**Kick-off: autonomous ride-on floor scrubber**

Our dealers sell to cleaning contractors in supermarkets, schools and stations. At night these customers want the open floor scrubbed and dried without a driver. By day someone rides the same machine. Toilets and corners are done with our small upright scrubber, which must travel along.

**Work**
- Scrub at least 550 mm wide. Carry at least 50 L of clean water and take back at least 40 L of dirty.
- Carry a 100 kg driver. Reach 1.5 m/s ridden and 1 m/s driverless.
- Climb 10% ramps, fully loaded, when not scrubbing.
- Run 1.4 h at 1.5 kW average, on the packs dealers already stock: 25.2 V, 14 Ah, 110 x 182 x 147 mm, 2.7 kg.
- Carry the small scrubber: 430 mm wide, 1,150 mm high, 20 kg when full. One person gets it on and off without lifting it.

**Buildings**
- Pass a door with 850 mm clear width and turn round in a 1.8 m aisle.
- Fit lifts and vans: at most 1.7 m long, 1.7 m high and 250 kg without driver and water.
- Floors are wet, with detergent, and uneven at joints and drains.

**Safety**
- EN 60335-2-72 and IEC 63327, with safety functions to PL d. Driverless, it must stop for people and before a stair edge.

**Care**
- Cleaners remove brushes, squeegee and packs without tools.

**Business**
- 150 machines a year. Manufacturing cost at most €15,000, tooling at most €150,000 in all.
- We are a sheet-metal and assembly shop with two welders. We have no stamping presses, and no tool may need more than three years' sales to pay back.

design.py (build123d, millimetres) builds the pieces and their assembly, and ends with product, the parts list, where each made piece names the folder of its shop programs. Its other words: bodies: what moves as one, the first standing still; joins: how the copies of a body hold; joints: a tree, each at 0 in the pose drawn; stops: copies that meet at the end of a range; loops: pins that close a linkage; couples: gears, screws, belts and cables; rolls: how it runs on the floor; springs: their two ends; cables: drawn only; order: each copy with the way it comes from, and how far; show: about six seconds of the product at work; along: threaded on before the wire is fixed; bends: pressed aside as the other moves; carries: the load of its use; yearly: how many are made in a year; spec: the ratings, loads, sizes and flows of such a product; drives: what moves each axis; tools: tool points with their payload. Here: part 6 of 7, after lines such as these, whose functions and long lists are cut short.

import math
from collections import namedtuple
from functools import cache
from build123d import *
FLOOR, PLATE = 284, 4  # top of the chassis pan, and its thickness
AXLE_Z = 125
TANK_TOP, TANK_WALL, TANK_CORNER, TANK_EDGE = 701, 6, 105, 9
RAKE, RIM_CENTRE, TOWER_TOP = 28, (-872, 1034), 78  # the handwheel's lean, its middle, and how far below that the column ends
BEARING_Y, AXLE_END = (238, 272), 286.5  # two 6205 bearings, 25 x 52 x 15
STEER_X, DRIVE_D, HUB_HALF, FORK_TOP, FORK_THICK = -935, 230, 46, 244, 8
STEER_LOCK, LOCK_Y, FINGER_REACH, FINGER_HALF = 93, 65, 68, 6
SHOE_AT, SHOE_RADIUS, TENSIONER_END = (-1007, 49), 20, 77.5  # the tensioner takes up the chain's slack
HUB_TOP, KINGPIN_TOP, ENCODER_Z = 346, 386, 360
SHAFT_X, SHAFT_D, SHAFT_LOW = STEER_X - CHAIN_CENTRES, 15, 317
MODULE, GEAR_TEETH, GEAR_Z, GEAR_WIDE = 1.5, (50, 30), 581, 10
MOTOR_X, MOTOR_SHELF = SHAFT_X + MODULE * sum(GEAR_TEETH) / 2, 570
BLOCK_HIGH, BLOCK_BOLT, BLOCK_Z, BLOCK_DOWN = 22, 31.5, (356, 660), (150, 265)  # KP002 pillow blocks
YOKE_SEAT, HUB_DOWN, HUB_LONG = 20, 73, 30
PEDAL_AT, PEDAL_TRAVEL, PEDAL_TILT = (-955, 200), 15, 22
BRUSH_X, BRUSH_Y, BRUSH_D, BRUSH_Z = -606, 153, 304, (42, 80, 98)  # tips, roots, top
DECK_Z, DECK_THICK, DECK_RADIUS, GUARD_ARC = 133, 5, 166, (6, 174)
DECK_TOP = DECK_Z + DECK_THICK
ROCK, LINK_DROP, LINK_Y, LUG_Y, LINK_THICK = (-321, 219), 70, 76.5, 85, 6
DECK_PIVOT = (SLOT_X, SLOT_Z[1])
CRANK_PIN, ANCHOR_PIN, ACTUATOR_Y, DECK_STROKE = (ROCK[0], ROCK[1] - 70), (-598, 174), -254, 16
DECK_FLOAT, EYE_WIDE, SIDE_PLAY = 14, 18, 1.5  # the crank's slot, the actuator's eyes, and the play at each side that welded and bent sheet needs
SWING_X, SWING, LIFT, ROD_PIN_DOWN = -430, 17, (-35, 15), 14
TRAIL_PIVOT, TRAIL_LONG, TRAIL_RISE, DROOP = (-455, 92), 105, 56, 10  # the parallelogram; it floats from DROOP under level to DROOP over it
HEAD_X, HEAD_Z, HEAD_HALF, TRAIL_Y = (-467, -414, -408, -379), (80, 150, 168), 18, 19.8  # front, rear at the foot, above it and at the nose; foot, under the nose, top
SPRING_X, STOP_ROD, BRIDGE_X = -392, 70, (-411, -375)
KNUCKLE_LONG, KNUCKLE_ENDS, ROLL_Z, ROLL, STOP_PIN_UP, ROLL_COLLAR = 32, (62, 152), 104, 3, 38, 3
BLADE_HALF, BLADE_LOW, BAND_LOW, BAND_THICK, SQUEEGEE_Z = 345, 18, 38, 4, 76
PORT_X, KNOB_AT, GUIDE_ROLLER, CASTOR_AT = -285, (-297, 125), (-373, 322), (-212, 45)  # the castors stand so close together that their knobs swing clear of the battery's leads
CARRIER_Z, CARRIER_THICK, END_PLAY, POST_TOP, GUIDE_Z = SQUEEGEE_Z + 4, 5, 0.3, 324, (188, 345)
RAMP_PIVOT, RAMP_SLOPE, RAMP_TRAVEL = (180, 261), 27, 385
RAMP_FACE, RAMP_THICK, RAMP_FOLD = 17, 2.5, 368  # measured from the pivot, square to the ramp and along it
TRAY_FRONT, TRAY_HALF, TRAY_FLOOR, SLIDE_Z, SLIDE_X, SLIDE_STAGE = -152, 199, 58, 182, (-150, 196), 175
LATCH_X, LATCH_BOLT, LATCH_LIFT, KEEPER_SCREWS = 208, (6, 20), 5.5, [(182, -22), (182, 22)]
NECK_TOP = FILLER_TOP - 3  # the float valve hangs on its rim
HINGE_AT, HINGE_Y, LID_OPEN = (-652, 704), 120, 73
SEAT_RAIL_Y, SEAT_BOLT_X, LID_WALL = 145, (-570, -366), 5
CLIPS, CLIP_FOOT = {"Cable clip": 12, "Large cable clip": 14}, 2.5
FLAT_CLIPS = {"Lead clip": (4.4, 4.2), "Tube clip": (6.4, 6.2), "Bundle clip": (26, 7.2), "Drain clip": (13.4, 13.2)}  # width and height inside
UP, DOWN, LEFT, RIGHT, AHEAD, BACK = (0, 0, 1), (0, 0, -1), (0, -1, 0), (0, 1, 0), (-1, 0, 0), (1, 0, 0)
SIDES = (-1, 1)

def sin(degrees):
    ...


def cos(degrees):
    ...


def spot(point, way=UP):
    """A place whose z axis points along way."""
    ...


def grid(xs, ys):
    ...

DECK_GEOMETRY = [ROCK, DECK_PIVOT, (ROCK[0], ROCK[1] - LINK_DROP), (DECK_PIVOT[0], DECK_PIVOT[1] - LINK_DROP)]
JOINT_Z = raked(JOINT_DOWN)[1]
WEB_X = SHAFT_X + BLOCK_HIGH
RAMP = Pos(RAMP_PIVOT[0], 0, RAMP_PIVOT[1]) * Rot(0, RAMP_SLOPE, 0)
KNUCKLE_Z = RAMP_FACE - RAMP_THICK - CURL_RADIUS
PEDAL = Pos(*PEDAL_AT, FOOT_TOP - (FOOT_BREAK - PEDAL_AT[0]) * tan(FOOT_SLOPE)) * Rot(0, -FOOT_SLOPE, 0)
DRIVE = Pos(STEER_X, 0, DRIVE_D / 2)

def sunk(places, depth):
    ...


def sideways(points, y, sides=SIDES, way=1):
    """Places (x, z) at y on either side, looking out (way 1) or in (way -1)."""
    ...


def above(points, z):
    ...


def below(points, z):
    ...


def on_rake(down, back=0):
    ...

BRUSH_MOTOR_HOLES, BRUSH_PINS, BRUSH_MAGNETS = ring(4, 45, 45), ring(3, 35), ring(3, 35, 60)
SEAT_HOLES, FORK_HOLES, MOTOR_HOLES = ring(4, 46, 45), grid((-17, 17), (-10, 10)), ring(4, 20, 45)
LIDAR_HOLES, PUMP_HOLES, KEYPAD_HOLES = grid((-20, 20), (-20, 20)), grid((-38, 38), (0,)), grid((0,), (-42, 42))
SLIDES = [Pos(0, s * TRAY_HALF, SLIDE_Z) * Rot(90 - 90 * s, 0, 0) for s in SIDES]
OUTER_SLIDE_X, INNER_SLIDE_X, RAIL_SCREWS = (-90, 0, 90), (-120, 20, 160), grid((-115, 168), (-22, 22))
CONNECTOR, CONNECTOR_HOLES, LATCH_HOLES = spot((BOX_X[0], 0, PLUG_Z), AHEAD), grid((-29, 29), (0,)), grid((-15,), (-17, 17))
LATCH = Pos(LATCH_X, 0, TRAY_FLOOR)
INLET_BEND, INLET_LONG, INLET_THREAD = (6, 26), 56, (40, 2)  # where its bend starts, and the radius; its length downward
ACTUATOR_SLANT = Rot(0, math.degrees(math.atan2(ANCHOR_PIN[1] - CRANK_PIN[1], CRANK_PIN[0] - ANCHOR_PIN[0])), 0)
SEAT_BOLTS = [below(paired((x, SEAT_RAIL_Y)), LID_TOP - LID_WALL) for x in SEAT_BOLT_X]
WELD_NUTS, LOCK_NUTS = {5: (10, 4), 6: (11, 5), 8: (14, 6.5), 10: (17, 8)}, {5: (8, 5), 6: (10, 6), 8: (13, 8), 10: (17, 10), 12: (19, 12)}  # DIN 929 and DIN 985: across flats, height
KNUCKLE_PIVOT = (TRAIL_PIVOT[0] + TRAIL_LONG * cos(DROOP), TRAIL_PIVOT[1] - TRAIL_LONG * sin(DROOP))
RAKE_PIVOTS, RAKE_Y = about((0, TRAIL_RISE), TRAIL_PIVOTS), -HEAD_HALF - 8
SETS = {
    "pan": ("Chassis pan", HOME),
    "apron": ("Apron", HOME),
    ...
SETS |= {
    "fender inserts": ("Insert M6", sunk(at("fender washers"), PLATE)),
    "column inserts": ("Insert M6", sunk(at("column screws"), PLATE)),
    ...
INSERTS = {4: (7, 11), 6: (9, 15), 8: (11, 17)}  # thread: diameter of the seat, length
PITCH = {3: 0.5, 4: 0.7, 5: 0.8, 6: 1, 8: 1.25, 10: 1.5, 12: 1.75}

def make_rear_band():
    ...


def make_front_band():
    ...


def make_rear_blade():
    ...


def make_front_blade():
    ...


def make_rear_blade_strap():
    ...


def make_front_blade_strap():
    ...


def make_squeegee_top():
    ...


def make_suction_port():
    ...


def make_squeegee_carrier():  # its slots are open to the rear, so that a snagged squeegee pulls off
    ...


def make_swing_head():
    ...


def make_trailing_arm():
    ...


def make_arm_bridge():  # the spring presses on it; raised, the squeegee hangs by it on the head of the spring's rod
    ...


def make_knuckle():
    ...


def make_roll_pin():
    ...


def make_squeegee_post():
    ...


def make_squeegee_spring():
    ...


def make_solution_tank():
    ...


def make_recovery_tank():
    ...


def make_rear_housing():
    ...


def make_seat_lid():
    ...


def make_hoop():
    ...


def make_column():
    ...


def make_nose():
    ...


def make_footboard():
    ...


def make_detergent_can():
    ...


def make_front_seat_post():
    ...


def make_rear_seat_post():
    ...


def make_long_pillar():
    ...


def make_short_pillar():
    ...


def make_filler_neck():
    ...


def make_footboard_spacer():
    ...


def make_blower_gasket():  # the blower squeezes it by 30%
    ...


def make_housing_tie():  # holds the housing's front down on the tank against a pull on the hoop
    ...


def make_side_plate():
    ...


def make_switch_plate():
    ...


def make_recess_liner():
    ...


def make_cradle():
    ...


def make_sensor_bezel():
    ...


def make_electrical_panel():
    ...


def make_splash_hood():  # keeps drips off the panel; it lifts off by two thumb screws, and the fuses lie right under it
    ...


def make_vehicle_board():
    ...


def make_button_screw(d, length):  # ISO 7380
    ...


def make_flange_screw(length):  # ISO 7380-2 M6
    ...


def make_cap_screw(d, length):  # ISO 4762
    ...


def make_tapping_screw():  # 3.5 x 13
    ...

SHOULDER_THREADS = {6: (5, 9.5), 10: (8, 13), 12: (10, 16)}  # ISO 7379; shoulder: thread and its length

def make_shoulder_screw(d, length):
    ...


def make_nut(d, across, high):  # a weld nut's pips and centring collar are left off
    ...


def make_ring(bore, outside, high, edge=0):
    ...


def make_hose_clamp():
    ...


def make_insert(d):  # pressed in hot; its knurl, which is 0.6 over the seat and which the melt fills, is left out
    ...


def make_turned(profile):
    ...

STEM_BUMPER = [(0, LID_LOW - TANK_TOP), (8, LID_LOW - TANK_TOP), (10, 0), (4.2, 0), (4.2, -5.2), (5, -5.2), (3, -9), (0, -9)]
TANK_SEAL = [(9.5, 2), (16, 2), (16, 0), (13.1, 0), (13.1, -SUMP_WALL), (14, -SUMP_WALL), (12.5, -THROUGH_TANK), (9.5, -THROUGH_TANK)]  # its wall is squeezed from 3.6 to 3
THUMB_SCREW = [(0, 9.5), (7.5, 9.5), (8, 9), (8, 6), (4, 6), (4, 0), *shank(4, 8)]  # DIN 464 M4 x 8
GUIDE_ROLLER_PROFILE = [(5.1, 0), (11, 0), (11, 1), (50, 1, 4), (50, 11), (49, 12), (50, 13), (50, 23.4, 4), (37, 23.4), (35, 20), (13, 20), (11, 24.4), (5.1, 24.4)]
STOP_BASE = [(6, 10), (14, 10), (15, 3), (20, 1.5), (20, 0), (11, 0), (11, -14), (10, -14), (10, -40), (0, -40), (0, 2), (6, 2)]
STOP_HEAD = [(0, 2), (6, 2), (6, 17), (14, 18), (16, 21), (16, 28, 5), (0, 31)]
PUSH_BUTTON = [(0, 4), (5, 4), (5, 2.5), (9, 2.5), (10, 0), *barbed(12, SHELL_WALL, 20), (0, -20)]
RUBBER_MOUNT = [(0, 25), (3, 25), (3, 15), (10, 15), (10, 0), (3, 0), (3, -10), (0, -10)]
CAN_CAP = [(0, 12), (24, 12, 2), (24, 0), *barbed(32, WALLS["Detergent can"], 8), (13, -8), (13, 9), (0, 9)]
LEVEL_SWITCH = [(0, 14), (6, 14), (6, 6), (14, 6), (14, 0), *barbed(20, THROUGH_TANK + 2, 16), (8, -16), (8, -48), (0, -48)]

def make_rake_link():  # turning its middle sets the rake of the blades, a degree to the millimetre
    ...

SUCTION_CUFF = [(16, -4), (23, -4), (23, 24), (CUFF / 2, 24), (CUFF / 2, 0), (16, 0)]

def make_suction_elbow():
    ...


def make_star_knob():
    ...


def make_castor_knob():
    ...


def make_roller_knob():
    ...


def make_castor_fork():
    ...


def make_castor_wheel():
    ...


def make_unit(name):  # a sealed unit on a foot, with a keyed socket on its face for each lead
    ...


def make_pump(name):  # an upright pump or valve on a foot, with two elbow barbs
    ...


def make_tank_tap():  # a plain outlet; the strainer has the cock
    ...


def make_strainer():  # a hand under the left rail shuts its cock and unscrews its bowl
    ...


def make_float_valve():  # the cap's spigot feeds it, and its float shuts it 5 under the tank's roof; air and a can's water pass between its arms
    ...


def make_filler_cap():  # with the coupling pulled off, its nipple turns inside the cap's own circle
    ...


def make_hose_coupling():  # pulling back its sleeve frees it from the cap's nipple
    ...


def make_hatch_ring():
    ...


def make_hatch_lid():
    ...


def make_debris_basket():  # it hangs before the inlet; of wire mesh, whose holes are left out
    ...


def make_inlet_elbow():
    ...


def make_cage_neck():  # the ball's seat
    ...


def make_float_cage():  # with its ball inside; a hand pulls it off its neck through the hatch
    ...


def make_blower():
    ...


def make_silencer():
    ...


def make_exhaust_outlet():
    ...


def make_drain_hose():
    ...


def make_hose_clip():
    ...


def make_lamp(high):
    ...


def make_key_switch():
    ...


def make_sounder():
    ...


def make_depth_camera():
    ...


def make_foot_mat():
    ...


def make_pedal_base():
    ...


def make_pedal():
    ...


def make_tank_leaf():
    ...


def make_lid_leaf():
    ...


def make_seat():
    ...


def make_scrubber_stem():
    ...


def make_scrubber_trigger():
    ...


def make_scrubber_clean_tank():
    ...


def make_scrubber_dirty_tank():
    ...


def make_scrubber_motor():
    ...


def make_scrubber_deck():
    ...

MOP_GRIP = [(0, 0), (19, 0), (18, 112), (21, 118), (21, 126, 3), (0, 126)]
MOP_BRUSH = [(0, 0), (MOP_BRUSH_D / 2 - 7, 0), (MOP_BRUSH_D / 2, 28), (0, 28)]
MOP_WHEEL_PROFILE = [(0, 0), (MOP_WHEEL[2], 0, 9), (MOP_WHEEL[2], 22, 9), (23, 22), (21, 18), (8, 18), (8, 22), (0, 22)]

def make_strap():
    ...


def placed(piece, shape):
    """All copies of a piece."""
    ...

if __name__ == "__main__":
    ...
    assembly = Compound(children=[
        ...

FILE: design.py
        *placed("Cap screw M6x80", make_cap_screw(6, 80)),  # Cap screw M6x80
        *placed("Squeegee post", make_squeegee_post()),  # Squeegee post
        *placed("Rod pin", make_ring(3.6, 6.08, 22, 0.6)),  # Rod pin
        *placed("Squeegee spring", make_squeegee_spring()),  # Squeegee spring
        *placed("Squeegee carrier", make_squeegee_carrier()),  # Squeegee carrier
        *placed("Swing head", make_swing_head()),  # Swing head
        *placed("Trailing arm", make_trailing_arm()),  # Trailing arm
        *placed("Arm bridge", make_arm_bridge()),  # Arm bridge
        *placed("Rake link", make_rake_link()),  # Rake link
        *placed("Knuckle", make_knuckle()),  # Knuckle
        *placed("Roll pin", make_roll_pin()),  # Roll pin
        *placed("Stop pin", make_ring(0, 8.01, 20, 0.8)),  # Stop pin
        *placed("Shoulder screw 10x16", make_shoulder_screw(10, 16)),  # Shoulder screw 10x16
        *placed("Shoulder screw 12x70", make_shoulder_screw(12, STOP_ROD)),  # Shoulder screw 12x70
        *placed("Sleeve bush", make_ring(20, 23.04, KNUCKLE_LONG)),  # Sleeve bush
        *placed("Squeegee top", make_squeegee_top()),  # Squeegee top
        *placed("Rear band", make_rear_band()),  # Rear band
        *placed("Front band", make_front_band()),  # Front band
        *placed("Suction port", make_suction_port()),  # Suction port
        *placed("Suction elbow", make_suction_elbow()),  # Suction elbow
        *placed("Rear blade", make_rear_blade()),  # Rear blade
        *placed("Front blade", make_front_blade()),  # Front blade
        *placed("Rear blade strap", make_rear_blade_strap()),  # Rear blade strap
        *placed("Front blade strap", make_front_blade_strap()),  # Front blade strap
        *placed("Star knob", make_star_knob()),  # Star knob
        *placed("Guide roller", make_turned(GUIDE_ROLLER_PROFILE)),  # Guide roller
        *placed("Roller knob", make_roller_knob()),  # Roller knob
        *placed("Shoulder screw 10x25", make_shoulder_screw(10, 25)),  # Shoulder screw 10x25
        *placed("Castor fork", make_castor_fork()),  # Castor fork
        *placed("Castor wheel", make_castor_wheel()),  # Castor wheel
        *placed("Nut M8", make_nut(8, 13, 6.8)),  # Nut M8
        *placed("Castor knob", make_castor_knob()),  # Castor knob
        *placed("Column", make_column()),  # Column
        *placed("Button screw M6x12", make_button_screw(6, 12)),  # Button screw M6x12
        *placed("Nose", make_nose()),  # Nose
        *placed("Sensor bezel", make_sensor_bezel()),  # Sensor bezel
        *placed("Depth camera", make_depth_camera()),  # Depth camera
        *placed("Stop button base", make_turned(STOP_BASE)),  # Stop button base
        *placed("Stop button head", make_turned(STOP_HEAD)),  # Stop button head
        *placed("Key switch", make_key_switch()),  # Key switch
        *placed("Ring nut", make_ring(22, 29, 6, 0.6)),  # Ring nut
        *placed("Sounder", make_sounder()),  # Sounder
        *placed("Button screw M4x12", make_button_screw(4, 12)),  # Button screw M4x12
        *placed("Footboard", make_footboard()),  # Footboard
        *placed("Long pillar", make_long_pillar()),  # Long pillar
        *placed("Short pillar", make_short_pillar()),  # Short pillar
        *placed("Footboard spacer", make_footboard_spacer()),  # Footboard spacer
        *placed("Wide washer", make_ring(6.4, 18, 1.6)),  # Wide washer
        *placed("Wide washer M8", make_ring(8.4, 24, 2)),  # Wide washer M8
        *placed("Cap screw M6x40", make_cap_screw(6, 40)),  # Cap screw M6x40
        *placed("Foot mat", make_foot_mat()),  # Foot mat
        *placed("Pedal base", make_pedal_base()),  # Pedal base
        *placed("Pedal", make_pedal()),  # Pedal
        *placed("Electrical panel", make_electrical_panel()),  # Electrical panel
        *placed("Splash hood", make_splash_hood()),  # Splash hood
        *placed("Computer", make_unit("Computer")),  # Computer
        *placed("Traction controller", make_unit("Traction controller")),  # Traction controller
        *placed("Motor controller", make_unit("Motor controller")),  # Motor controller
        *placed("Contactor", make_unit("Contactor")),  # Contactor
        *placed("Distributor", make_unit("Distributor")),  # Distributor
        *placed("Fuse holder", make_unit("Fuse holder")),  # Fuse holder
        *placed("Fuse box", make_unit("Fuse box")),  # Fuse box
        *placed("Safety relay", make_unit("Safety relay")),  # Safety relay
        *placed("Converter", make_unit("Converter")),  # Converter
        *placed("Precharge", make_unit("Precharge")),  # Precharge
        *placed("Thumb screw", make_turned(THUMB_SCREW)),  # Thumb screw
        *placed("Strainer", make_strainer()),  # Strainer
        *placed("Standoff", make_ring(3, 4.2, 10)),  # Standoff
        *placed("Vehicle board", make_vehicle_board()),  # Vehicle board
        *placed("Solenoid valve", make_pump("Solenoid valve")),  # Solenoid valve
        *placed("Refill pump", make_pump("Refill pump")),  # Refill pump
        *placed("Dosing pump", make_pump("Dosing pump")),  # Dosing pump
        *placed("Solution tank", make_solution_tank()),  # Solution tank
        *placed("Filler neck", make_filler_neck()),  # Filler neck
        *placed("Float valve", make_float_valve()),  # Float valve
        *placed("Filler cap", make_filler_cap()),  # Filler cap
        *placed("Hose coupling", make_hose_coupling()),  # Hose coupling
        *placed("Tank seal", make_turned(TANK_SEAL)),  # Tank seal
        *placed("Tank tap", make_tank_tap()),  # Tank tap
        *placed("Level switch", make_turned(LEVEL_SWITCH)),  # Level switch
        *placed("Side plate", make_side_plate()),  # Side plate
        *placed("Recovery tank", make_recovery_tank()),  # Recovery tank
        *placed("Inlet elbow", make_inlet_elbow()),  # Inlet elbow
        *placed("Inlet nut", make_nut(INLET_THREAD[0], 46, 8)),  # Inlet nut
        *placed("Suction cuff", make_turned(SUCTION_CUFF)),  # Suction cuff
        *placed("Hatch ring", make_hatch_ring()),  # Hatch ring
        *placed("Hatch lid", make_hatch_lid()),  # Hatch lid
        *placed("Debris basket", make_debris_basket()),  # Debris basket
        *placed("Tapping screw", make_tapping_screw()),  # Tapping screw
        *placed("Cage neck", make_cage_neck()),  # Cage neck
        *placed("Float cage", make_float_cage()),  # Float cage
        *placed("Blower gasket", make_blower_gasket()),  # Blower gasket
        *placed("Rubber mount", make_turned(RUBBER_MOUNT)),  # Rubber mount
        *placed("Blower", make_blower()),  # Blower
        *placed("Lock nut M6", make_nut(6, *LOCK_NUTS[6])),  # Lock nut M6
        *placed("Silencer", make_silencer()),  # Silencer
        *placed("Exhaust outlet", make_exhaust_outlet()),  # Exhaust outlet
        *placed("Drain hose", make_drain_hose()),  # Drain hose
        *placed("Hose clamp", make_hose_clamp()),  # Hose clamp
        *placed("Hose clip", make_hose_clip()),  # Hose clip
        *placed("Rear housing", make_rear_housing()),  # Rear housing
        *placed("Housing tie", make_housing_tie()),  # Housing tie
        *placed("Stem bumper", make_turned(STEM_BUMPER)),  # Stem bumper
        *placed("Recess liner", make_recess_liner()),  # Recess liner
        *placed("Push button", make_turned(PUSH_BUTTON)),  # Push button
        *placed("Switch plate", make_switch_plate()),  # Switch plate
        *placed("Tail lamp", make_lamp(30)),  # Tail lamp
        *placed("Cradle", make_cradle()),  # Cradle
        *placed("Strap", make_strap()),  # Strap
        *placed("Detergent can", make_detergent_can()),  # Detergent can
        *placed("Can cap", make_turned(CAN_CAP)),  # Can cap
        *placed("Hoop", make_hoop()),  # Hoop
        *placed("Flange screw M6x16", make_flange_screw(16)),  # Flange screw M6x16
        *placed("Top lamp", make_lamp(24)),  # Top lamp
        *placed("Seat lid", make_seat_lid()),  # Seat lid
        *placed("Tank leaf", make_tank_leaf()),  # Tank leaf
        *placed("Lid leaf", make_lid_leaf()),  # Lid leaf
        *placed("Seat", make_seat()),  # Seat
        *placed("Front seat post", make_front_seat_post()),  # Front seat post
        *placed("Rear seat post", make_rear_seat_post()),  # Rear seat post
        *placed("Scrubber stem", make_scrubber_stem()),  # Scrubber stem
        *placed("Scrubber grip", make_turned(MOP_GRIP)),  # Scrubber grip
        *placed("Scrubber trigger", make_scrubber_trigger()),  # Scrubber trigger
        *placed("Scrubber clean tank", make_scrubber_clean_tank()),  # Scrubber clean tank
        *placed("Scrubber dirty tank", make_scrubber_dirty_tank()),  # Scrubber dirty tank
        *placed("Scrubber motor", make_scrubber_motor()),  # Scrubber motor
        *placed("Scrubber deck", make_scrubber_deck()),  # Scrubber deck
        *placed("Scrubber brush", make_turned(MOP_BRUSH)),  # Scrubber brush
        *placed("Scrubber wheel", make_turned(MOP_WHEEL_PROFILE)),  # Scrubber wheel
        *placed("Insert M6", make_insert(6)),  # Insert M6
        *placed("Insert M8", make_insert(8)),  # Insert M8
        *placed("Insert M4", make_insert(4)),  # Insert M4
        *placed("Weld nut M6", make_nut(6, *WELD_NUTS[6])),  # Weld nut M6
        *placed("Weld nut M10", make_nut(10, *WELD_NUTS[10])),  # Weld nut M10
        *placed("Weld nut M5", make_nut(5, *WELD_NUTS[5])),  # Weld nut M5
        *placed("Weld nut M8", make_nut(8, *WELD_NUTS[8])),  # Weld nut M8
        *placed("Stainless weld nut M8", make_nut(8, *WELD_NUTS[8])),  # Stainless weld nut M8
        *placed("Stainless weld nut M6", make_nut(6, *WELD_NUTS[6])),  # Stainless weld nut M6
        *placed("Lock nut M5", make_nut(5, *LOCK_NUTS[5])),  # Lock nut M5
        *placed("Lock nut M8", make_nut(8, *LOCK_NUTS[8])),  # Lock nut M8
        *placed("Lock nut M10", make_nut(10, *LOCK_NUTS[10])),  # Lock nut M10
    ])

# ---------------------------------------------------------------- product

COPIES, counted = {}, {}
for key, (piece, places) in SETS.items():
    COPIES[key] = [(f"{piece}-{number}", place) for number, place in enumerate(places, counted.get(piece, 0) + 1)]
    counted[piece] = counted.get(piece, 0) + len(places)


def copies(*sets, side=0):
    """The names of the copies in these sets; side keeps the left (-1) or the right (1) ones."""
    return [name for name, place in named(*sets) if not side or place.position.Y * side > 0]


def named(*sets):
    return [pair for key in sets for pair in COPIES[key]]


def one(key, side=0):
    return copies(key, side=side)[0]


def join(kind, host, *sets):
    """Joins each copy of the sets to the nearest copy of the host set."""
    def nearest(place):
        return min(named(host), key=lambda pair: (pair[1].position - place.position).length)[0]
    return [[name, nearest(place), kind] for name, place in named(*sets)]


def rounded_off(vector):
    return [round(v, 5) + 0 for v in vector]


def axis_of(place, way=UP):
    return rounded_off((place * Pos(*way)).position - place.position)


def put(*sets, way=None, own=UP, travel=40, then=(), side=0):
    """Steps that bring the copies from way, or else each from its own axis; then lists further moves outward."""
    ways = {}
    for name, place in named(*sets):
        if not side or place.position.Y * side > 0:
            ways.setdefault(tuple(way or axis_of(place, own)), []).append(name)
    if then:
        return [{"put": names, "path": [[v * travel for v in w], *map(list, then)]} for w, names in ways.items()]
    return [{"put": names, "from": list(w), "travel": travel} for w, names in ways.items()]


def each(*sets, **how):
    return [step for key in sets for step in put(key, **how)]


def group(name, steps, way, travel, then=()):
    """What is built aside, and the step that brings it in."""
    move = {"path": [[v * travel for v in way], *map(list, then)]} if then else {"from": list(way), "travel": travel}
    return [{"group": name, "steps": steps}, {"put": [f"@{name}"], **move}]


def male(d, start, end, pitch=None):
    return {"male": True, "d": d, "pitch": pitch or PITCH[d], "from": [0, 0, start], "to": [0, 0, end]}


def female(places, d, depth, pitch=None):
    return [{"male": False, "d": d, "pitch": pitch or PITCH[d], "from": rounded_off(p.position), "to": rounded_off((p * Pos(0, 0, -depth)).position)} for p in places]


STEEL, STAINLESS, ALUMINIUM, C45 = "mild steel S235", "stainless steel 304", "aluminium 5052-H32", "steel C45"
GREY, DARK, BLUE, BLACK, WHITE, RED, YELLOW = (f"{colour} plastic" for colour in ("#a9adb1", "#4b5054", "#03c0f2", "#1c1d1f", "#e8e8e6", "#c4142a", "#f0c020"))
CHASSIS_PAINT, BLUE_PAINT, DECK_PAINT, ZINC, RUBBER = "#3d4146 paint", "#03c0f2 paint", "#b4b7ba paint", "zinc steel", "black rubber"

MADE = {  # material, finish: pieces
    (STEEL, CHASSIS_PAINT): ["Chassis pan", "Apron", "Cross member", "Link bracket", "Ramp cassette", "Battery box", "Box front", "Dock sill", "Post web", "Post side", "Motor shelf", "Fork",
                             "Outrigger plate", "Bumper", "Lidar shelf", "Lidar guard", "Roller bracket", "Deck bridge", "Lift arm", "Lift crank", "Lower link", "Actuator anchor", "Kingpin", "Lock finger", "Lock stop",
                             "Axle pad", "Longeron", "Anchor cheek", "Post rib", "Steering beam", "Latch keeper", "Housing tie", "Deck ear", "Lidar roof", "Shelf hanger", "Sensor bracket", "Trailing arm", "Arm bridge"],
    ("structural steel S355", CHASSIS_PAINT): ["Rock shaft"],
    (STEEL, BLUE_PAINT): ["Battery tray", "Drawer front", "Hose bracket"],
    (STEEL, ZINC): ["Wheel spacer", "Steering housing"],
    (C45, ZINC): ["Stub axle", "Steering shaft", "Handwheel shaft"],
    (C45, "blackened steel"): ["Steering gear", "Steering pinion"],
    (STAINLESS, STAINLESS): ["Ramp rod", "Skirt strap", "Squeegee post", "Squeegee spring", "Squeegee carrier", "Roll pin", "Squeegee top", "Rear band", "Front band", "Suction port",
                             "Rear blade strap", "Front blade strap", "Side plate", "Switch plate", "Footboard spacer", "Fork shim"],
    (ALUMINIUM, BLUE_PAINT): ["Upper ramp panel", "Lower ramp panel", "Cradle"],
    (STEEL, DECK_PAINT): ["Deck plate", "Deck guard", "Deck lug"],  # their weight presses the brushes on the floor
    (ALUMINIUM, "aluminium"): ["Electrical panel", "Splash hood"],
    ("aluminium 6061-T6", "aluminium"): ["Brush hub", "Swing head", "Knuckle"],
    ("acetal (POM)", WHITE): ["Ramp roller", "Ramp slider", "Squeegee guide", "Front seat post", "Rear seat post"],
    ("HDPE", GREY): ["Solution tank", "Recovery tank", "Rear housing", "Hoop", "Column", "Nose", "Filler neck", "Long pillar", "Short pillar"],
    ("HDPE", DARK): ["Footboard", "Left fender", "Right fender"],
    ("HDPE", BLUE): ["Seat lid"],
    ("HDPE", WHITE): ["Detergent can"],
    ("ABS", BLUE): ["Wheel disc", "Recess liner"],
    ("ABS", BLACK): ["Keypad case"],
    ("PA12", WHITE): ["Sensor bezel"],
    ("rubber NR", "#a83038 rubber"): ["Rear blade", "Front blade"],
    ("rubber EPDM", "#8b8f92 rubber"): ["Deck skirt"],
    ("foam", RUBBER): ["Blower gasket"],
    ("FR4", "green plastic"): ["Vehicle board"],
}

STANDARD = {"Button screw": "ISO7380", "Cap screw": "ISO4762", "Countersunk screw": "ISO10642", "Bolt": "ISO4017", "Set screw": "ISO4026", "Nut": "ISO4032", "Clip": "DIN6799"}
SCRUBBER, HUB_DRIVE, SLIDE = "upright scrubber-dryer i-mop Lite, sold complete", "hub motor 24 V 500 W, geared 24:1, with spring brake, encoder, angled cable gland and tyre 230 x 72", "telescopic slide 45 x 350, full extension, with hold-in detent"
STEERING_MOTOR, BRUSH_MOTOR, BRUSH = "gear motor 24 V 80 W, 68 rpm, 8 N m, keyed shaft 12, with CAN driver", "gear motor 24 V 250 W, 18:1, 175 rpm, with lip seal", "disc brush 305 with steel drive plate"
DECK_ACTUATOR, LIFT_ACTUATOR = "linear actuator 24 V 2500 N, 3.3 mm/s, self-locking, with limit switches", "linear actuator 24 V 500 N, self-locking, with limit switches"
CONTACT_RAIL, LATCH_UNIT = "battery contact rail with six keyed plugs and a blind-mate socket, 24 V 200 A", "slam latch with spring bolt and paddle, 8 N"
HATCH_UNIT, INLET_UNIT, FLOAT_UNIT = "inspection hatch 108 x 230 with seal and push-in lid", "bulkhead hose elbow 38 with seal and nut, M40 x 2", "float shut-off 70 x 110 with flange seal and snap-on cage"
UNIVERSAL, PILLOW, TAPER, ENCODER = "universal joint 15 x 28 x 88 with cross holes", "pillow block KP002, bore 15, with locking screws", "taper roller bearing 30206", "hollow-shaft absolute encoder 58 x 20 with clamp ring, 12 V"
SLIP_RING, STOP, CASTOR, PEDAL_UNIT = "slip ring with clamp ring, bore 15, 6 ways 2 A", "emergency stop button 22 mm, 2 NC, 24 V 3 A, latching", "castor 44 mm with M8 stem", "foot pedal with Hall sensor 5 V, return spring and fixing slots"


def bought(name, finish, material, grams, threads=()):
    return {"bought": name, "finish": finish, "material": material, "grams": grams, **({"threads": list(threads)} if threads else {})}


def nut(name, d, across, high, finish, material):
    return bought(f"{name} M{d}", finish, material, round(0.0068 * (across ** 2 - d ** 2) * high, 1), female([Pos(0, 0, high)], d, high))


def shoulder_screw(d, length):
    thread, long = SHOULDER_THREADS[d]
    return bought(f"shoulder screw ISO 7379 {d} x {length}, M{thread}, with locking patch", ZINC, "alloy steel 42CrMo4", round(0.0062 * d * d * (length + 20)), [male(thread, -length, -length - long)])


BOUGHT = {
    "Wheel bearing outer": {"bought": "BEARING 6205"}, "Wheel bearing inner": {"bought": "BEARING 6205"}, "Tapping screw": {"bought": "TAPPING 3.5x13"},
    "Standoff": {"bought": "STANDOFF M3x10"}, "Drive pin": {"bought": "ISO2338 8x24"}, "Stop pin": {"bought": "ISO2338 8x20"}, "Brush magnet": {"bought": "MAGNET 15x5"},
    **{f"Shoulder screw {d}x{length}": shoulder_screw(d, length) for d, length in ((6, 8), (10, 10), (10, 12), (10, 16), (10, 25), (10, 30), (12, 70), (12, 80))},
    **{f"Weld nut M{d}": nut("weld nut DIN 929", d, *WELD_NUTS[d], CHASSIS_PAINT, STEEL) for d in WELD_NUTS},
    **{f"Stainless weld nut M{d}": nut("stainless weld nut DIN 929", d, *WELD_NUTS[d], STAINLESS, STAINLESS) for d in (6, 8)},
    **{f"Lock nut M{d}": nut("nylon lock nut DIN 985", d, *LOCK_NUTS[d], ZINC, STEEL) for d in LOCK_NUTS},
    "Rod pin": bought("stainless spring pin ISO 8752 6 x 22", STAINLESS, STAINLESS, 3), "Cross pin": bought("spring pin ISO 8752 5 x 26", "blackened steel", C45, 2.5),
    "Clevis pin": bought("clevis pin 10 x 60 with groove", ZINC, C45, 41), "Crank pin": bought("clevis pin 10 x 38 with groove", ZINC, C45, 27), "Anchor spacer": bought("spacer sleeve 10.2 x 14 x 25", ZINC, STEEL, 14),
    **{f"Insert M{d}": bought(f"heat-set insert M{d} for polyethylene, knurl {seat + 0.6:g} for a seat of {seat}", "brass", "brass C360", 1.5 * d - 3.5, female([Location()], d, length - 2)) for d, (seat, length) in INSERTS.items()},
    "Large washer": bought("washer ISO 7093 M10", ZINC, STEEL, 12),
    "Wide washer": bought("washer ISO 7093 M6", ZINC, STEEL, 3), "Wide washer M8": bought("washer ISO 7093 M8", ZINC, STEEL, 6),
    "Flange screw M6x16": bought("flanged button screw ISO 7380-2 M6 x 16", "blackened steel", "alloy steel 42CrMo4", 5, [male(6, 0, -16)]),
    "Thumb screw": bought("knurled thumb screw DIN 464 M4 x 8", STAINLESS, STAINLESS, 8, [male(4, 0, -8)]),
    **{piece: bought(f"cable clip {bore}", BLACK, "PA6", 2) for piece, bore in CLIPS.items()},
    **{piece: bought(f"flat cable clip {width:g} x {high:g}", BLACK, "PA6", 1) for piece, (width, high) in FLAT_CLIPS.items()},
    "Small grommet": bought("rubber grommet 17 x 11", RUBBER, "rubber EPDM", 1), "Cable grommet": bought("rubber grommet 22 x 16", RUBBER, "rubber EPDM", 2),
    "Grommet": bought("rubber grommet 36 x 30", RUBBER, "rubber EPDM", 4), "Hose grommet": bought("rubber grommet 50 x 44", RUBBER, "rubber EPDM", 6),
    "Fold pin": bought("clevis pin 5 x 220 with groove", STAINLESS, STAINLESS, 34),
    "Glide stud": bought("domed glide stud 10 mm, knurled shank", "brass", "brass C360", 4),
    "Ramp catch": {**bought("leaf spring catch 30 x 0.8 for an 8 mm rod", STAINLESS, STAINLESS, 15), "flexible": True},
    "Drawer magnet": bought("pot magnet 16 x 9, M4, 40 N on painted sheet", "chrome", STEEL, 12, female(below([(0, 0)], 0), 4, 5)),
    "Refill coupling": bought("self-closing hose coupling 6 mm, snap-in", BLACK, "acetal (POM)", 4),
    "Tank seal": bought("top-hat tank seal 26 x 19", RUBBER, "rubber EPDM", 4),
    "Suction cuff": bought("hose cuff 38", RUBBER, "rubber EPDM", 20), "Hose clamp": bought("worm-drive hose clamp 32 to 50", STAINLESS, STAINLESS, 18),
    "Drawer grip": bought("snap-in recessed grip 136 x 32 with finger lip, for a paddle latch", BLACK, "ABS", 30),
    "Outer slide": bought(SLIDE, ZINC, STEEL, 210), "Middle slide": bought(SLIDE, ZINC, STEEL, 170),
    "Inner slide": bought(SLIDE, ZINC, STEEL, 130, female([spot((x, 0, s * 8), LEFT) for x in INNER_SLIDE_X for s in SIDES], 4, 5)),
    "Contact rail": bought(CONTACT_RAIL, BLACK, "PA6-GF30", 650, female(below(RAIL_SCREWS, 0), 4, 9)), "Contact bar": bought(CONTACT_RAIL, "copper", "copper", 115),
    "Latch case": bought(LATCH_UNIT, "zinc", "zinc", 90, female(below(LATCH_HOLES, 0), 4, 8)), "Latch bolt": bought(LATCH_UNIT, STAINLESS, STAINLESS, 130),
    "Drawer connector": bought("floating blind-mate battery plug 24 V 200 A", BLACK, "PA6-GF30", 120), "Junction block": bought("distribution block with six keyed sockets, 24 V 10 A", BLACK, "PA6", 90),
    "Battery pack": bought("lithium-ion battery pack 25.2 V 14 Ah, 35 A peak, with fuse, protection and thermistor", DARK, "ABS", 2700),
    "Rear wheel": bought("wheel 250 x 64, solid rubber tyre, bore 52", "#46484b rubber", "PA6", 2600),
    "Ultrasonic sensor": bought("ultrasonic sensor 5 V 0.3 W, snap-in", "#9a9da0 plastic", "ABS", 25),
    "Blanking plug": bought("blanking plug 24", "#9a9da0 plastic", "PP", 5),
    "Solution drain": bought("drain valve 10 mm", BLACK, "PP", 60), "Strainer": bought("bowl strainer 50 mesh with shut-off cock, 10 mm", BLACK, "PP", 110),
    "Taper cup": bought(TAPER, "steel", "bearing steel 100Cr6", 80), "Taper cone": bought(TAPER, "steel", "bearing steel 100Cr6", 150),
    "Shaft seal": bought("radial shaft seal 38 x 62 x 7", RUBBER, "rubber NBR", 18),
    "Hub drive": bought(HUB_DRIVE, "aluminium", "aluminium A380", 6200, female(sideways(FORK_HOLES, HUB_HALF), 8, 15)),
    "Drive wheel": bought(HUB_DRIVE, "#77797c rubber", "TPU", 4300),
    "Key 8x7": bought("parallel key DIN 6885 A 8 x 7 x 20", "steel", C45, 8), "Key 4x4": bought("parallel key DIN 6885 A 4 x 4 x 16", "steel", C45, 2),
    "Key 4x4x20": bought("parallel key DIN 6885 A 4 x 4 x 20", "steel", C45, 2.5),
    "Large sprocket": bought("sprocket 06B-1, 40 teeth, bore 30 with keyway", "blackened steel", C45, 590),
    "Small sprocket": bought("sprocket 06B-1, 12 teeth, bore 15 with cross hole", "blackened steel", C45, 80),
    "Steering chain": bought("roller chain 06B-1, 48 links", "blackened steel", C45, 190),
    "Chain tensioner": bought("screw tensioner M10 with glide shoe for 06B", ZINC, STEEL, 30, [male(10, TENSIONER_END - SHOE_AT[1], -4)]), "Thin nut M10": nut("thin nut ISO 4035", 10, 16, 5, ZINC, STEEL),
    "Kingpin nut": bought("lock nut KM5, M25 x 1.5", "steel", STEEL, 25, female([Pos(0, 0, 7)], 25, 7, 1.5)),
    "Steering encoder": bought(ENCODER, BLACK, "aluminium A380", 120, female([spot((WEB_X + PLATE - STEER_X, 22, 26), AHEAD)], 4, 5)), "Encoder hub": bought(ENCODER, STAINLESS, STAINLESS, 38),
    "Pillow block": bought(PILLOW, "zinc", "zinc", 70), "Pillow block ring": bought(PILLOW, "steel", "bearing steel 100Cr6", 35),
    "Steering motor": bought(STEERING_MOTOR, BLACK, "aluminium A380", 1500, female(above(MOTOR_HOLES, 0), 5, 10)), "Steering motor shaft": bought(STEERING_MOTOR, "steel", C45, 50),
    "Lower yoke": bought(UNIVERSAL, "blackened steel", C45, 110), "Joint cross": bought(UNIVERSAL, "steel", C45, 20),
    "Upper yoke": bought(UNIVERSAL, "blackened steel", C45, 110),
    "Slip ring": bought(SLIP_RING, BLACK, "PA6", 45, female([spot((BLOCK_HIGH, s * 14, 10), BACK) for s in SIDES], 4, 6)), "Slip ring rotor": bought(SLIP_RING, BLACK, "PA6", 20),
    "Handwheel": bought("steering wheel 345, three spokes, polyurethane on steel, keyed taper bore 1:10", BLACK, "TPU", 1400, female(above(KEYPAD_HOLES, HUB_LONG - HUB_DOWN), 5, 9)),
    "Keypad": bought("membrane keypad with display and CAN port, 12 V 2 W", "#d5e9f0 plastic", "PC", 140),
    "Outrigger wheel": bought("wheel 86 x 26, plain bore 10", "#a3a6a8 rubber", "TPU", 160),
    "Wall roller": bought("buffer roller 60 x 79, plain bore 12", "#2c2d2f rubber", "TPU", 220),
    "Lidar": bought("2D safety lidar PL d, 24 V 4 W, with switched fields, two OSSD outputs and Ethernet", BLACK, "PC", 250, female(below(LIDAR_HOLES, 0), 4, 7)),
    "Floor sensor": bought("time-of-flight safety distance sensor PL d, 24 V 1.5 W, 50 to 2000 mm, two OSSD outputs that cascade, IP67", BLACK, "PC", 60),
    "Brush motor": bought(BRUSH_MOTOR, BLACK, "aluminium A380", 4000, female(below(BRUSH_MOTOR_HOLES, 0), 8, 14)),

    "Brush motor shaft": bought(BRUSH_MOTOR, "steel", C45, 200, female(below([(0, 0)], BRUSH_Z[2] - 7.5 - DECK_TOP), 10, 20)),
    "Brush": bought(BRUSH, "#0f9ad0 plastic", "PP", 1000), "Brush plate": bought(BRUSH, ZINC, STEEL, 90),
    "Feed nozzle": bought("hose nozzle 10, snap-in", BLACK, "PP", 3),
    "Flanged bush": bought("flanged bush 10 x 12 x 6, PTFE on bronze, ISO 3547, 140 MPa", "bronze", "phosphor bronze", 3),
    "Deck actuator": bought(DECK_ACTUATOR, "aluminium", "aluminium 6063-T6", 1000), "Deck actuator rod": bought(DECK_ACTUATOR, STAINLESS, STAINLESS, 220),
    "Squeegee actuator": bought(LIFT_ACTUATOR, "aluminium", "aluminium 6063-T6", 900), "Squeegee actuator rod": bought(LIFT_ACTUATOR, STAINLESS, STAINLESS, 130),
    "Sleeve bush": bought("polymer sleeve bush 20 x 23 x 32", BLACK, "acetal (POM)", 5),
    "Rake link": bought("stainless turnbuckle link 105 +-6 with two rod ends, bore 10, and lock nuts", STAINLESS, STAINLESS, 150),
    "Suction elbow": bought("hose elbow 38", RUBBER, "rubber EPDM", 50),
    "Star knob": bought("star knob 40, M6 x 16", YELLOW, "PA6", 22, [male(6, 0, -16)]),
    "Guide roller": bought("buffer wheel 100 x 24, plain bore 10", "#6b7480 rubber", "TPU", 170),
    "Roller knob": bought("knob with shoulder pin 10 x 25, M8", YELLOW, "PA6", 50, [male(8, -25, -38)]),
    "Castor fork": bought(CASTOR, ZINC, STEEL, 50, [male(8, 85, 27)]), "Castor wheel": bought(CASTOR, "#a3a6a8 rubber", "TPU", 25),
    "Castor knob": bought("star knob 38, M8 blind thread", RED, "PA6", 18, female(below([(0, 0)], 0), 8, 12)),
    "Depth camera": bought("depth camera 5 V 3 W, USB", BLACK, "aluminium A380", 72, female(below(grid((-22.5, 22.5), (0,)), 0), 3, 5)),
    "Stop button base": bought(STOP, YELLOW, "PA6", 40, [male(22, 0, -14, 1)]), "Stop button head": bought(STOP, RED, "PA6", 14),
    "Key switch": bought("key switch 22 mm, three positions, two channels, 24 V 3 A, with key", "chrome", "zinc", 70, [male(22, 0, -14, 1)]),
    "Ring nut": bought("ring nut M22 x 1", BLACK, "PA6", 2, female([Pos(0, 0, 6)], 22, 6, 1)),
    "Sounder": bought("sounder 24 V 1 W", BLACK, "ABS", 30),
    "Foot mat": bought("anti-slip mat 108 x 120 with push-in studs", RUBBER, "rubber NBR", 24),
    "Pedal base": bought(PEDAL_UNIT, BLACK, "PA6-GF30", 110), "Pedal": bought(PEDAL_UNIT, BLACK, "PA6-GF30", 70),
    "Computer": bought("fanless navigation computer 12 V 30 W with inertial unit, radio and watchdog output, IP65", DARK, "aluminium 6063-T6", 800),
    "Traction controller": bought("traction controller 24 V 70 A with two-channel safe torque off and brake control, 5 V pedal input and CAN, IP65", BLACK, "aluminium A380", 600),
    "Motor controller": bought("three-channel motor controller 24 V 3 x 30 A with two-channel safe torque off and CAN, IP65", BLACK, "aluminium A380", 600),
    "Contactor": bought("sealed contactor 24 V 200 A with mirror contact", BLACK, "PA6-GF30", 430), "Fuse holder": bought("sealed battery fuse holder 32 V: 175 A, and 10 A for the controls", BLACK, "PA6-GF30", 110),
    "Distributor": bought("sealed power distributor 200 A with minus bar and three fuses 32 V: 80, 100 and 20 A", BLACK, "PA6-GF30", 320),
    "Fuse box": bought("sealed fuse and relay box: key relay, off-delay relay, force-guided relay 20 A and six blade fuses 32 V: 1, 5, 3, 2, 7.5 and 7.5 A", BLACK, "PA6-GF30", 220),
    "Precharge": bought("sealed precharge module 24 V: relay, 3 A fuse and 10 ohm 50 W resistor", "aluminium", "aluminium 6063-T6", 120),
    "Safety relay": bought("configurable safety controller PL d, 24 V 6 A, eight two-channel inputs, four plain inputs, six safe outputs and CAN, IP65", YELLOW, "PA6", 380), "Converter": bought("potted DC converter 24 V to 12 V 60 W", "aluminium", "aluminium 6063-T6", 140),
    "Solenoid valve": bought("solenoid valve 24 V 8 W, 10 mm", BLACK, "PA6", 150), "Refill pump": bought("diaphragm pump 24 V 30 W", BLACK, "PA6", 600), "Dosing pump": bought("dosing pump 24 V 6 W", BLACK, "PA6", 220),
    "Filler cap": bought("cap DIN 61 with overflow vents and angled 1/2 inch nipple", YELLOW, "PP", 40, female(below([(0, 0)], -22), 60, 22, 6)),
    "Float valve": bought("upright float valve 1/2 inch, 6 bar, to hang in a DIN 61 neck", WHITE, "PP", 45),
    "Hose coupling": bought("quick hose coupling 1/2 inch with water stop", BLACK, "acetal (POM)", 50),
    "Tank tap": bought("tank outlet 10 mm, barbed stem 20", BLACK, "PP", 30), "Level switch": bought("level switch 24 V 0.5 A, barbed stem 20", WHITE, "PP", 20),
    "Hatch ring": bought(HATCH_UNIT, BLACK, "PP", 130), "Hatch lid": bought(HATCH_UNIT, "clear", "PC", 120),
    "Inlet elbow": bought(INLET_UNIT, BLACK, "PP", 45, [male(INLET_THREAD[0], 0, -42, INLET_THREAD[1])]), "Inlet nut": bought(INLET_UNIT, BLACK, "PP", 5, female([Pos(0, 0, 8)], INLET_THREAD[0], 8, INLET_THREAD[1])),
    "Debris basket": bought("strainer basket 100 x 105 x 120", STAINLESS, STAINLESS, 150), "Cage neck": bought(FLOAT_UNIT, WHITE, "PP", 45), "Float cage": bought(FLOAT_UNIT, WHITE, "PP", 45),
    "Rubber mount": bought("rubber mount 20 x 15, M6", RUBBER, "rubber NR", 14, [male(6, 0, -10), male(6, 15, 25)]),
    "Blower": bought("two-stage bypass blower 24 V 400 W", "aluminium", "aluminium A380", 2200), "Silencer": bought("in-line exhaust silencer for 40 mm hose", BLACK, "PP", 110),
    "Exhaust outlet": bought("snap-in hose outlet 40 with grille", BLACK, "PP", 12), "Drain hose": bought("drain hose 38 with cuff and cap", "#2a2b2d rubber", "TPE", 380), "Hose clip": bought("hose clip 46", BLACK, "PP", 30),
    "Stem bumper": bought("push-in rubber bumper 20 x 6", RUBBER, "rubber EPDM", 3),
    "Push button": bought("push button 12 mm, 24 V 1 A, snap-in", BLACK, "PA6", 10),
    "Tail lamp": bought("LED lamp bar 24 V 2 W, 246 x 30, with fixing slots", RED, "PC", 110), "Top lamp": bought("LED lamp bar 24 V 2 W, 246 x 24, with fixing slots", RED, "PC", 90),
    "Strap": {**bought("rubber strap with buckle", RUBBER, "rubber EPDM", 30), "flexible": True},
    "Can cap": bought("snap-in cap 32 with dip tube", YELLOW, "PP", 15),
    "Tank leaf": bought("torque hinge 64 mm, 5 N m, stainless", STAINLESS, STAINLESS, 60), "Lid leaf": bought("torque hinge 64 mm, 5 N m, stainless", STAINLESS, STAINLESS, 40),
    "Seat": bought("pan seat on slide rails with seat switch 24 V 1 A", "#232528 plastic", "PVC", 6000, female(sunk(sum(SEAT_BOLTS, []), LID_WALL), 8, 13)),
    "Scrubber stem": bought(SCRUBBER, WHITE, "ABS", 1800), "Scrubber grip": bought(SCRUBBER, DARK, "TPE", 150), "Scrubber trigger": bought(SCRUBBER, BLUE, "ABS", 25),
    "Scrubber clean tank": bought(SCRUBBER, WHITE, "HDPE", 900), "Scrubber dirty tank": bought(SCRUBBER, WHITE, "HDPE", 1000), "Scrubber motor": bought(SCRUBBER, DARK, "ABS", 2800),
    "Scrubber deck": bought(SCRUBBER, "#c9cbcc plastic", "ABS", 4000), "Scrubber brush": bought(SCRUBBER, BLUE, "PP", 250), "Scrubber wheel": bought(SCRUBBER, "#cfd0cc rubber", "TPU", 75),
}
BOUGHT["Outer slide"]["threads"] = female([spot((x, 13, s * 12), RIGHT) for x in OUTER_SLIDE_X for s in SIDES], 4, 4.5)

PIECES = {piece: {"folder": piece.lower().replace(" ", "_"), "material": material, "finish": finish} for (material, finish), pieces in MADE.items() for piece in pieces} | BOUGHT
for piece, _ in SETS.values():
    kind, _, size = piece.rpartition(" ")
    if kind in STANDARD:
        PIECES[piece] = {"bought": f"{STANDARD[kind]} {size}"}
PIECES["Kingpin"]["threads"] = [male(25, HUB_TOP + 11, HUB_TOP + 2, 1.5)]
PIECES["Filler neck"]["threads"] = [male(60, NECK_TOP - TANK_TOP, 44, 6)]

SIDE_NAMES = {-1: "left", 1: "right"}
IDLERS = {"ramp rollers": "lower ramp", "outrigger wheels": "chassis", "wall rollers": "chassis", "guide rollers": "squeegee"}

BODIES = {
    "chassis": copies("pan"),
    "fork": copies("fork", "kingpin", "lock finger", "hub drive", "fork shims", "fork screws", "fork clips", "fork clip screws", "kingpin key", "large sprocket", "kingpin nut", "encoder hub", "cones"),
    "drive wheel": copies("drive wheel"),
    "steering shaft": copies("steering shaft", "small sprocket", "steering gear", "lower yoke", "shaft pins") + copies("block rings")[:2],
    "steering rotor": copies("steering output", "pinion", "pinion key", "pinion set screw"),
    "cross": copies("cross"),
    "handwheel": copies("upper yoke", "handwheel shaft", "yoke pin", "slip ring rotor", "handwheel key", "handwheel", "handwheel nut", "keypad case", "keypad case screws", "keypad") + copies("block rings")[2:],
    "lift arms": copies("rock shaft", "arms", "crank", "arm bushes", "rock screws"),
    "crank pin": copies("crank pin", "crank clip"),
    "deck": copies("deck", "guards", "skirts", "skirt straps", "skirt screws", "bridge", "bridge screws", "deck lugs", "ears", "ear screws", "guide pins", "brush motors", "brush motor screws", "nozzles", "arm screws", "link screws",
                   "bridge lug nuts", "bridge nuts", "ear nuts"),
    "deck actuator": copies("deck actuator"),
    "deck rod": copies("deck rod"),
    "squeegee post": copies("squeegee rod", "rod pin", "post", "post washer", "post bolt"),
    "swing head": copies("swing head", "head bushes", "head screws", "stop rod", "spring") + copies("rake screws")[:1],
    "trailing arms": copies("trailing arms", "arm bridge", "trail bushes"),
    "rake link": copies("rake link"),
    "knuckle": copies("knuckle", "knuckle bush", "stop pin", "knuckle screws") + copies("rake screws")[1:],
    "squeegee": copies("carrier", "roll pin", "roll washer", "roll bolt", "squeegee top", "rear band", "front band", "port", "elbow", "rear blade", "front blade", "rear strap", "front strap",
                       "rear blade screws", "front blade screws", "knobs", "roller knob", "roller screw", "castors", "castor nuts", "castor knobs", "guide roller nuts", "castor weld nuts", "knob nuts"),
    "ramp sliders": copies("sliders", "ramp rod", "rod clips"),
    "upper ramp": copies("upper panel", "fold pin", "fold clip", "glide"),
    "lower ramp": copies("lower panel", "ramp roller screws", "ramp roller nuts"),
    "drawer": copies("tray", "drawer front", "grip", "inner slides", "inner slide screws", "contact rail", "contact bars", "contact rail screws", "packs", "latch", "latch screws"),
    "latch bolt": copies("latch bolt"),
    "seat lid": copies("lid", "lid inserts", "lid bumpers", "lid leaves", "lid leaf screws", "seat", "seat screws", "front seat posts", "rear seat posts"),
    "pedal": copies("pedal"),
}
for side, word in SIDE_NAMES.items():
    BODIES |= {
        f"{word} wheel": copies("rear wheels", "wheel outer rings", "discs", side=side),
        f"{word} brush": copies("brush shafts", "brush hubs", "hub washers", "hub bolts", "drive pins", "magnets", "brushes", "brush plates", side=side),
        f"{word} link": copies("links", "link bushes", side=side),
        f"{word} castor": copies("castor wheels", side=side),
        f"{word} stage": copies("middle slides", side=side)}
BODIES |= {name.lower(): [name] for name in copies(*IDLERS)}


def joint(name, kind, on, moves, point, axis, span=None, **more):
    return {"name": name, "type": kind, "on": on, "moves": moves, "at": rounded_off(point), "axis": rounded_off(axis), **({"range": list(span)} if span else {}), **more}


def across(point, y=0):
    return [point[0], y, point[1]]


RAKE_AXIS, JOINT_AT = (sin(RAKE), 0, cos(RAKE)), (SHAFT_X, 0, JOINT_Z)
LEVEL, FOLDED = {"ramp hinge": RAMP_SLOPE}, {"ramp hinge": RAMP_SLOPE, "ramp fold": 180}
UNLATCHED = LEVEL | {"drawer latch": LATCH_LIFT}
JOINTS = [
    joint("steer", "hinge", "chassis", "fork", (STEER_X, 0, FLOOR), UP, (-STEER_LOCK, STEER_LOCK)),
    joint("traction", "hinge", "fork", "drive wheel", DRIVE.position, LEFT),
    joint("steering shaft", "hinge", "chassis", "steering shaft", (SHAFT_X, 0, GEAR_Z), UP),
    joint("steering rotor", "hinge", "chassis", "steering rotor", (MOTOR_X, 0, GEAR_Z), UP),
    joint("cross", "hinge", "steering shaft", "cross", JOINT_AT, RIGHT),
    joint("handwheel", "hinge", "chassis", "handwheel", on_rake(BLOCK_DOWN[0]).position, RAKE_AXIS),
    joint("rock shaft", "hinge", "chassis", "lift arms", across(ROCK), LEFT),
    joint("deck pivot", "hinge", "lift arms", "deck", across(DECK_PIVOT), LEFT),
    joint("actuator pivot", "hinge", "chassis", "deck actuator", across(ANCHOR_PIN, ACTUATOR_Y), LEFT),
    joint("deck lift", "slide", "deck actuator", "deck rod", across(CRANK_PIN, ACTUATOR_Y), axis_of(ACTUATOR_SLANT, BACK), (0, DECK_STROKE)),  # new brushes land at 9; the rod always runs right out
    joint("deck float", "turn-slide", "lift arms", "crank pin", across(CRANK_PIN, ACTUATOR_Y), BACK, about=list(LEFT), range={"slide": [0, DECK_FLOAT], "turn": [-180, 180]},
          after={"deck lift": DECK_STROKE}, holds_by=[copies("crank")[0], one("crank pin")]),  # raised, the deck hangs on the slot's end; lowered, it follows the floor 32 up and down
    joint("squeegee lift", "slide", "chassis", "squeegee post", (SWING_X, 0, GUIDE_Z[1]), UP, LIFT),  # the castors land 23 down; from there the trailing arms rise
    joint("squeegee swing", "hinge", "squeegee post", "swing head", (SWING_X, 0, HEAD_Z[0]), UP, (-SWING, SWING)),  # it ends where a guide roller meets the deck's skirt
    joint("squeegee float", "hinge", "swing head", "trailing arms", across(TRAIL_PIVOT), LEFT, (0, 2 * DROOP)),  # at work the blades follow the floor 12 down and 24 up
    joint("knuckle", "hinge", "trailing arms", "knuckle", across(KNUCKLE_PIVOT), LEFT),
    joint("rake link", "hinge", "swing head", "rake link", across(RAKE_PIVOTS[0], RAKE_Y), LEFT),
    joint("squeegee roll", "hinge", "knuckle", "squeegee", (KNUCKLE_PIVOT[0], 0, ROLL_Z), BACK, (-ROLL, ROLL), holds_by="load"),  # the floor sets it; raised, the squeegee hangs level
    joint("ramp slide", "slide", "chassis", "ramp sliders", across(RAMP_PIVOT), AHEAD, (0, RAMP_TRAVEL), after=FOLDED),
    joint("ramp hinge", "hinge", "ramp sliders", "upper ramp", across(RAMP_PIVOT), LEFT, (0, RAMP_SLOPE), holds_by="hand"),
    joint("ramp fold", "hinge", "upper ramp", "lower ramp", (RAMP * Pos(RAMP_FOLD, 0, KNUCKLE_Z)).position, RIGHT, (0, 180), after=LEVEL, holds_by="hand"),  # open, its tip lies on the floor; folded, the cassette holds it
    joint("left stage", "slide", "chassis", "left stage", SLIDES[0].position, BACK, (0, SLIDE_STAGE), after=UNLATCHED),
    joint("right stage", "slide", "chassis", "right stage", SLIDES[1].position, BACK, (0, SLIDE_STAGE), after=UNLATCHED | {"left stage": SLIDE_STAGE}),
    joint("drawer", "slide", "left stage", "drawer", SLIDES[0].position, BACK, (0, SLIDE_STAGE), after=UNLATCHED | {"left stage": SLIDE_STAGE, "right stage": SLIDE_STAGE}),
    joint("drawer latch", "slide", "drawer", "latch bolt", LATCH.position, UP, (0, LATCH_LIFT), holds_by=copies("latch", "latch bolt")),  # its spring is inside the unit
    joint("seat lid", "hinge", "chassis", "seat lid", across(HINGE_AT), LEFT, (0, LID_OPEN), holds_by=[one("tank leaves"), one("lid leaves")]),  # open, its weight is past the hinge
    joint("pedal", "slide", "chassis", "pedal", PEDAL.position, axis_of(PEDAL, DOWN), (0, PEDAL_TRAVEL), holds_by=copies("pedal base", "pedal")),  # its return spring is inside the unit
    *[joint(name.lower(), "hinge", body, name.lower(), place.position, axis_of(place)) for key, body in IDLERS.items() for name, place in named(key)],
]
for side, word in SIDE_NAMES.items():
    JOINTS += [
        joint(f"{word} wheel", "hinge", "chassis", f"{word} wheel", (0, side * BEARING_Y[1], AXLE_Z), LEFT),
        joint(f"{word} brush", "hinge", "deck", f"{word} brush", (BRUSH_X, side * BRUSH_Y, DECK_Z), (0, 0, -side)),
        joint(f"{word} link", "hinge", "chassis", f"{word} link", across(DECK_GEOMETRY[2], side * LINK_Y), LEFT),
        joint(f"{word} castor", "hinge", "squeegee", f"{word} castor", (CASTOR_AT[0], side * CASTOR_AT[1], BLADE_LOW + 27), LEFT)]

# The filler neck is spin-welded on its shoulder, and the footboard's pillars on their ends. Screws in metal threads without a lock nut, and the kingpin's nut, are set with threadlocker.
JOINS = [
    *[[beam, member, "weld"] for beam in copies("beams") for member in copies("cross members")],
    *join("weld", "pan", "apron", "beams", "cross members", "link brackets", "cassette", "box", "sill", "post sides", "lock stops", "longerons", "anchor cheek", "pan nuts", "corner roller nuts"),
    *join("weld", "box", "box front", "axle pads", "longerons"), *join("weld", "post web", "post rib", "block nuts", "column top nuts"), *join("weld", "link brackets", "bracket nuts"),
    *join("weld", "outriggers", "rail nuts", "bumper nuts"), *join("weld", "anchor", "anchor nuts"), *join("weld", "bridge", "bridge lug nuts"), *join("weld", "ears", "ear nuts"),
    *join("weld", "squeegee top", "guide roller nuts", "castor weld nuts", "knob nuts"), *join("weld", "footboard", "long pillars", "short pillars"),
    [one("tensioner nut"), one("post sides", 1), "weld"], *join("weld", "post web", "post sides", "motor shelf"), *join("weld", "motor shelf", "post sides"), *join("weld", "tray", "drawer front"),
    *join("weld", "bumper", "lidar roof", "hangers", "sensor brackets"), *join("weld", "lidar roof", "hangers"), *join("weld", "shelf", "hangers", "lidar guard"), *join("weld", "lidar guard", "hangers"),
    *join("weld", "fork", "kingpin", "lock finger"), *join("weld", "deck", "guards", "deck lugs"), *join("weld", "rock shaft", "arms", "crank"), *join("weld", "carrier", "roll pin"), *join("weld", "arm bridge", "trailing arms"),
    *join("weld", "squeegee top", "rear band", "front band", "port"), *join("weld", "solution tank", "filler"),
    *join("press", "steering shaft", "shaft pins"), *join("press", "handwheel shaft", "yoke pin"), *join("press", "squeegee rod", "rod pin"), *join("press", "post", "rod pin"), *join("press", "upper panel", "glide"),
    *join("press", "rear wheels", "wheel outer rings"), *join("snap", "rear wheels", "discs"), *join("press", "steering seat", "cups", "kingpin seal"),
    *join("clamp", "kingpin", "encoder hub"), *join("clamp", "handwheel shaft", "slip ring rotor"), *join("snap", "deck", "nozzles"), *join("press", "brush hubs", "drive pins"),
    *join("press", "pan", "rail bushes"), *join("press", "arms", "arm bushes"), *join("press", "links", "link bushes"), *join("press", "port", "elbow"),
    *join("press", "swing head", "head bushes"), *join("press", "trailing arms", "trail bushes"), *join("press", "knuckle", "knuckle bush", "stop pin"),
    *join("press", "panel", "standoffs"),  # they are clinched
    *join("press", "column", "column inserts", "sounder inserts"), *join("press", "nose", "nose inserts", "bezel inserts"), *join("press", "hoop", "hoop inserts", "top lamp inserts"), *join("press", "footboard", "pedal inserts"),
    *join("press", "solution tank", "tank inserts", "tank floor inserts", "badge inserts", "seat clip inserts", "tank seals"), *join("press", "tank seals", "taps", "level switch"),
    *join("press", "recovery tank", "recovery inserts", "recovery floor inserts", "aft clip inserts", "full seal"), *join("press", "full seal", "full switch"), *join("snap", "cage neck", "float cage"),
    *join("press", "housing", "housing inserts", "trim inserts", "housing bumpers", "can stud"), *join("snap", "housing", "start buttons", "exhaust"), *join("press", "lid", "lid inserts", "lid bumpers"),
    *[[name, one(f"{word} fender"), kind] for side, word in SIDE_NAMES.items() for key, kind in (("fender inserts", "press"), ("sonars", "snap"), ("blanks", "snap")) for name in copies(key, side=side)],
    *join("snap", "filler cap", "coupling"), *join("press", "hatch", "hatch lid"),
    *join("press", "inlet", "suction cuff"), *join("clamp", "drain hose", "hose clamp"), *join("snap", "hose bracket", "refill coupling"),
    *join("press", "blower", "silencer"), *join("press", "recovery tank", "drain hose"), *join("snap", "can", "can cap"),
    *join("snap", "drawer front", "grip"), *join("glue", "brush hubs", "magnets"), *join("glue", "keypad case", "keypad"), *join("snap", "footboard", "mats"), *join("press", "ramp rod", "sliders"),
    *[[one("brush plates", s), one("magnets", s), "magnet"] for s in SIDES], *join("rests", "housing", "can"), *join("rests", "pan", "mop wheels"),
    *join("rests", "tray", "packs"),  # each also stands on its plug
]

RAMP_WAY = axis_of(RAMP, BACK)
OUT_OF_POST, OUT_OF_HOUSING = [(260, 0, 0)], (0, 0, -520)
LINKAGE_ORDER = [
    *put("swing head"), *put("head bushes", own=DOWN),
    *group("trailing arms", [*put("arm bridge"), *[step for s in SIDES for step in put("trailing arms", way=(0, s, 0), side=s)], *put("trail bushes", travel=12, then=[(0, 0, 60)])], DOWN, 60),
    *put("head screws"), *put("spring", way=BACK, travel=80), *put("stop rod", travel=100),
    *group("carrier", [*put("carrier"), *put("roll pin"), *group("knuckle", [*put("knuckle"), *put("knuckle bush", "stop pin")], AHEAD, 50), *each("roll washer", "roll bolt")], BACK, 80),
    *put("knuckle screws"), *put("rake link", way=LEFT), *put("rake screws")]
ORDER = [
    *put("pan"), *put("pan nuts", "corner roller nuts", travel=160), *each("apron", "lock stops", "beams", "cross members", "anchor cheek", "cassette", way=DOWN, travel=260),
    *[step for s in SIDES for step in group(f"{SIDE_NAMES[s]} bracket", [*put("link brackets", side=s), *put("bracket nuts", side=s)], DOWN, 260)],
    *group("box", [*put("box"), *put("axle pads", way=UP, travel=240)], DOWN, 260), *put("box front", way=AHEAD, travel=60, then=[(0, 0, -260)]), *put("longerons", way=DOWN, travel=260),
    *each("sill", "post sides", way=UP, travel=60), *put("tensioner nut", travel=100), *put("motor shelf", way=BACK, travel=150),
    *group("post web", [*put("post web"), *put("post rib", way=BACK, travel=150), *put("block nuts", travel=120), *put("column top nuts", travel=10, then=[(-200, 0, 0)])], AHEAD, 200),
    *put("catch", way=BACK, travel=440), *put("catch screws", travel=70), *put("drawer magnets", travel=400), *put("drawer magnet screws"), *put("grommets", "small grommets", "cable grommet", "hose grommet"), *put("rail bushes"),
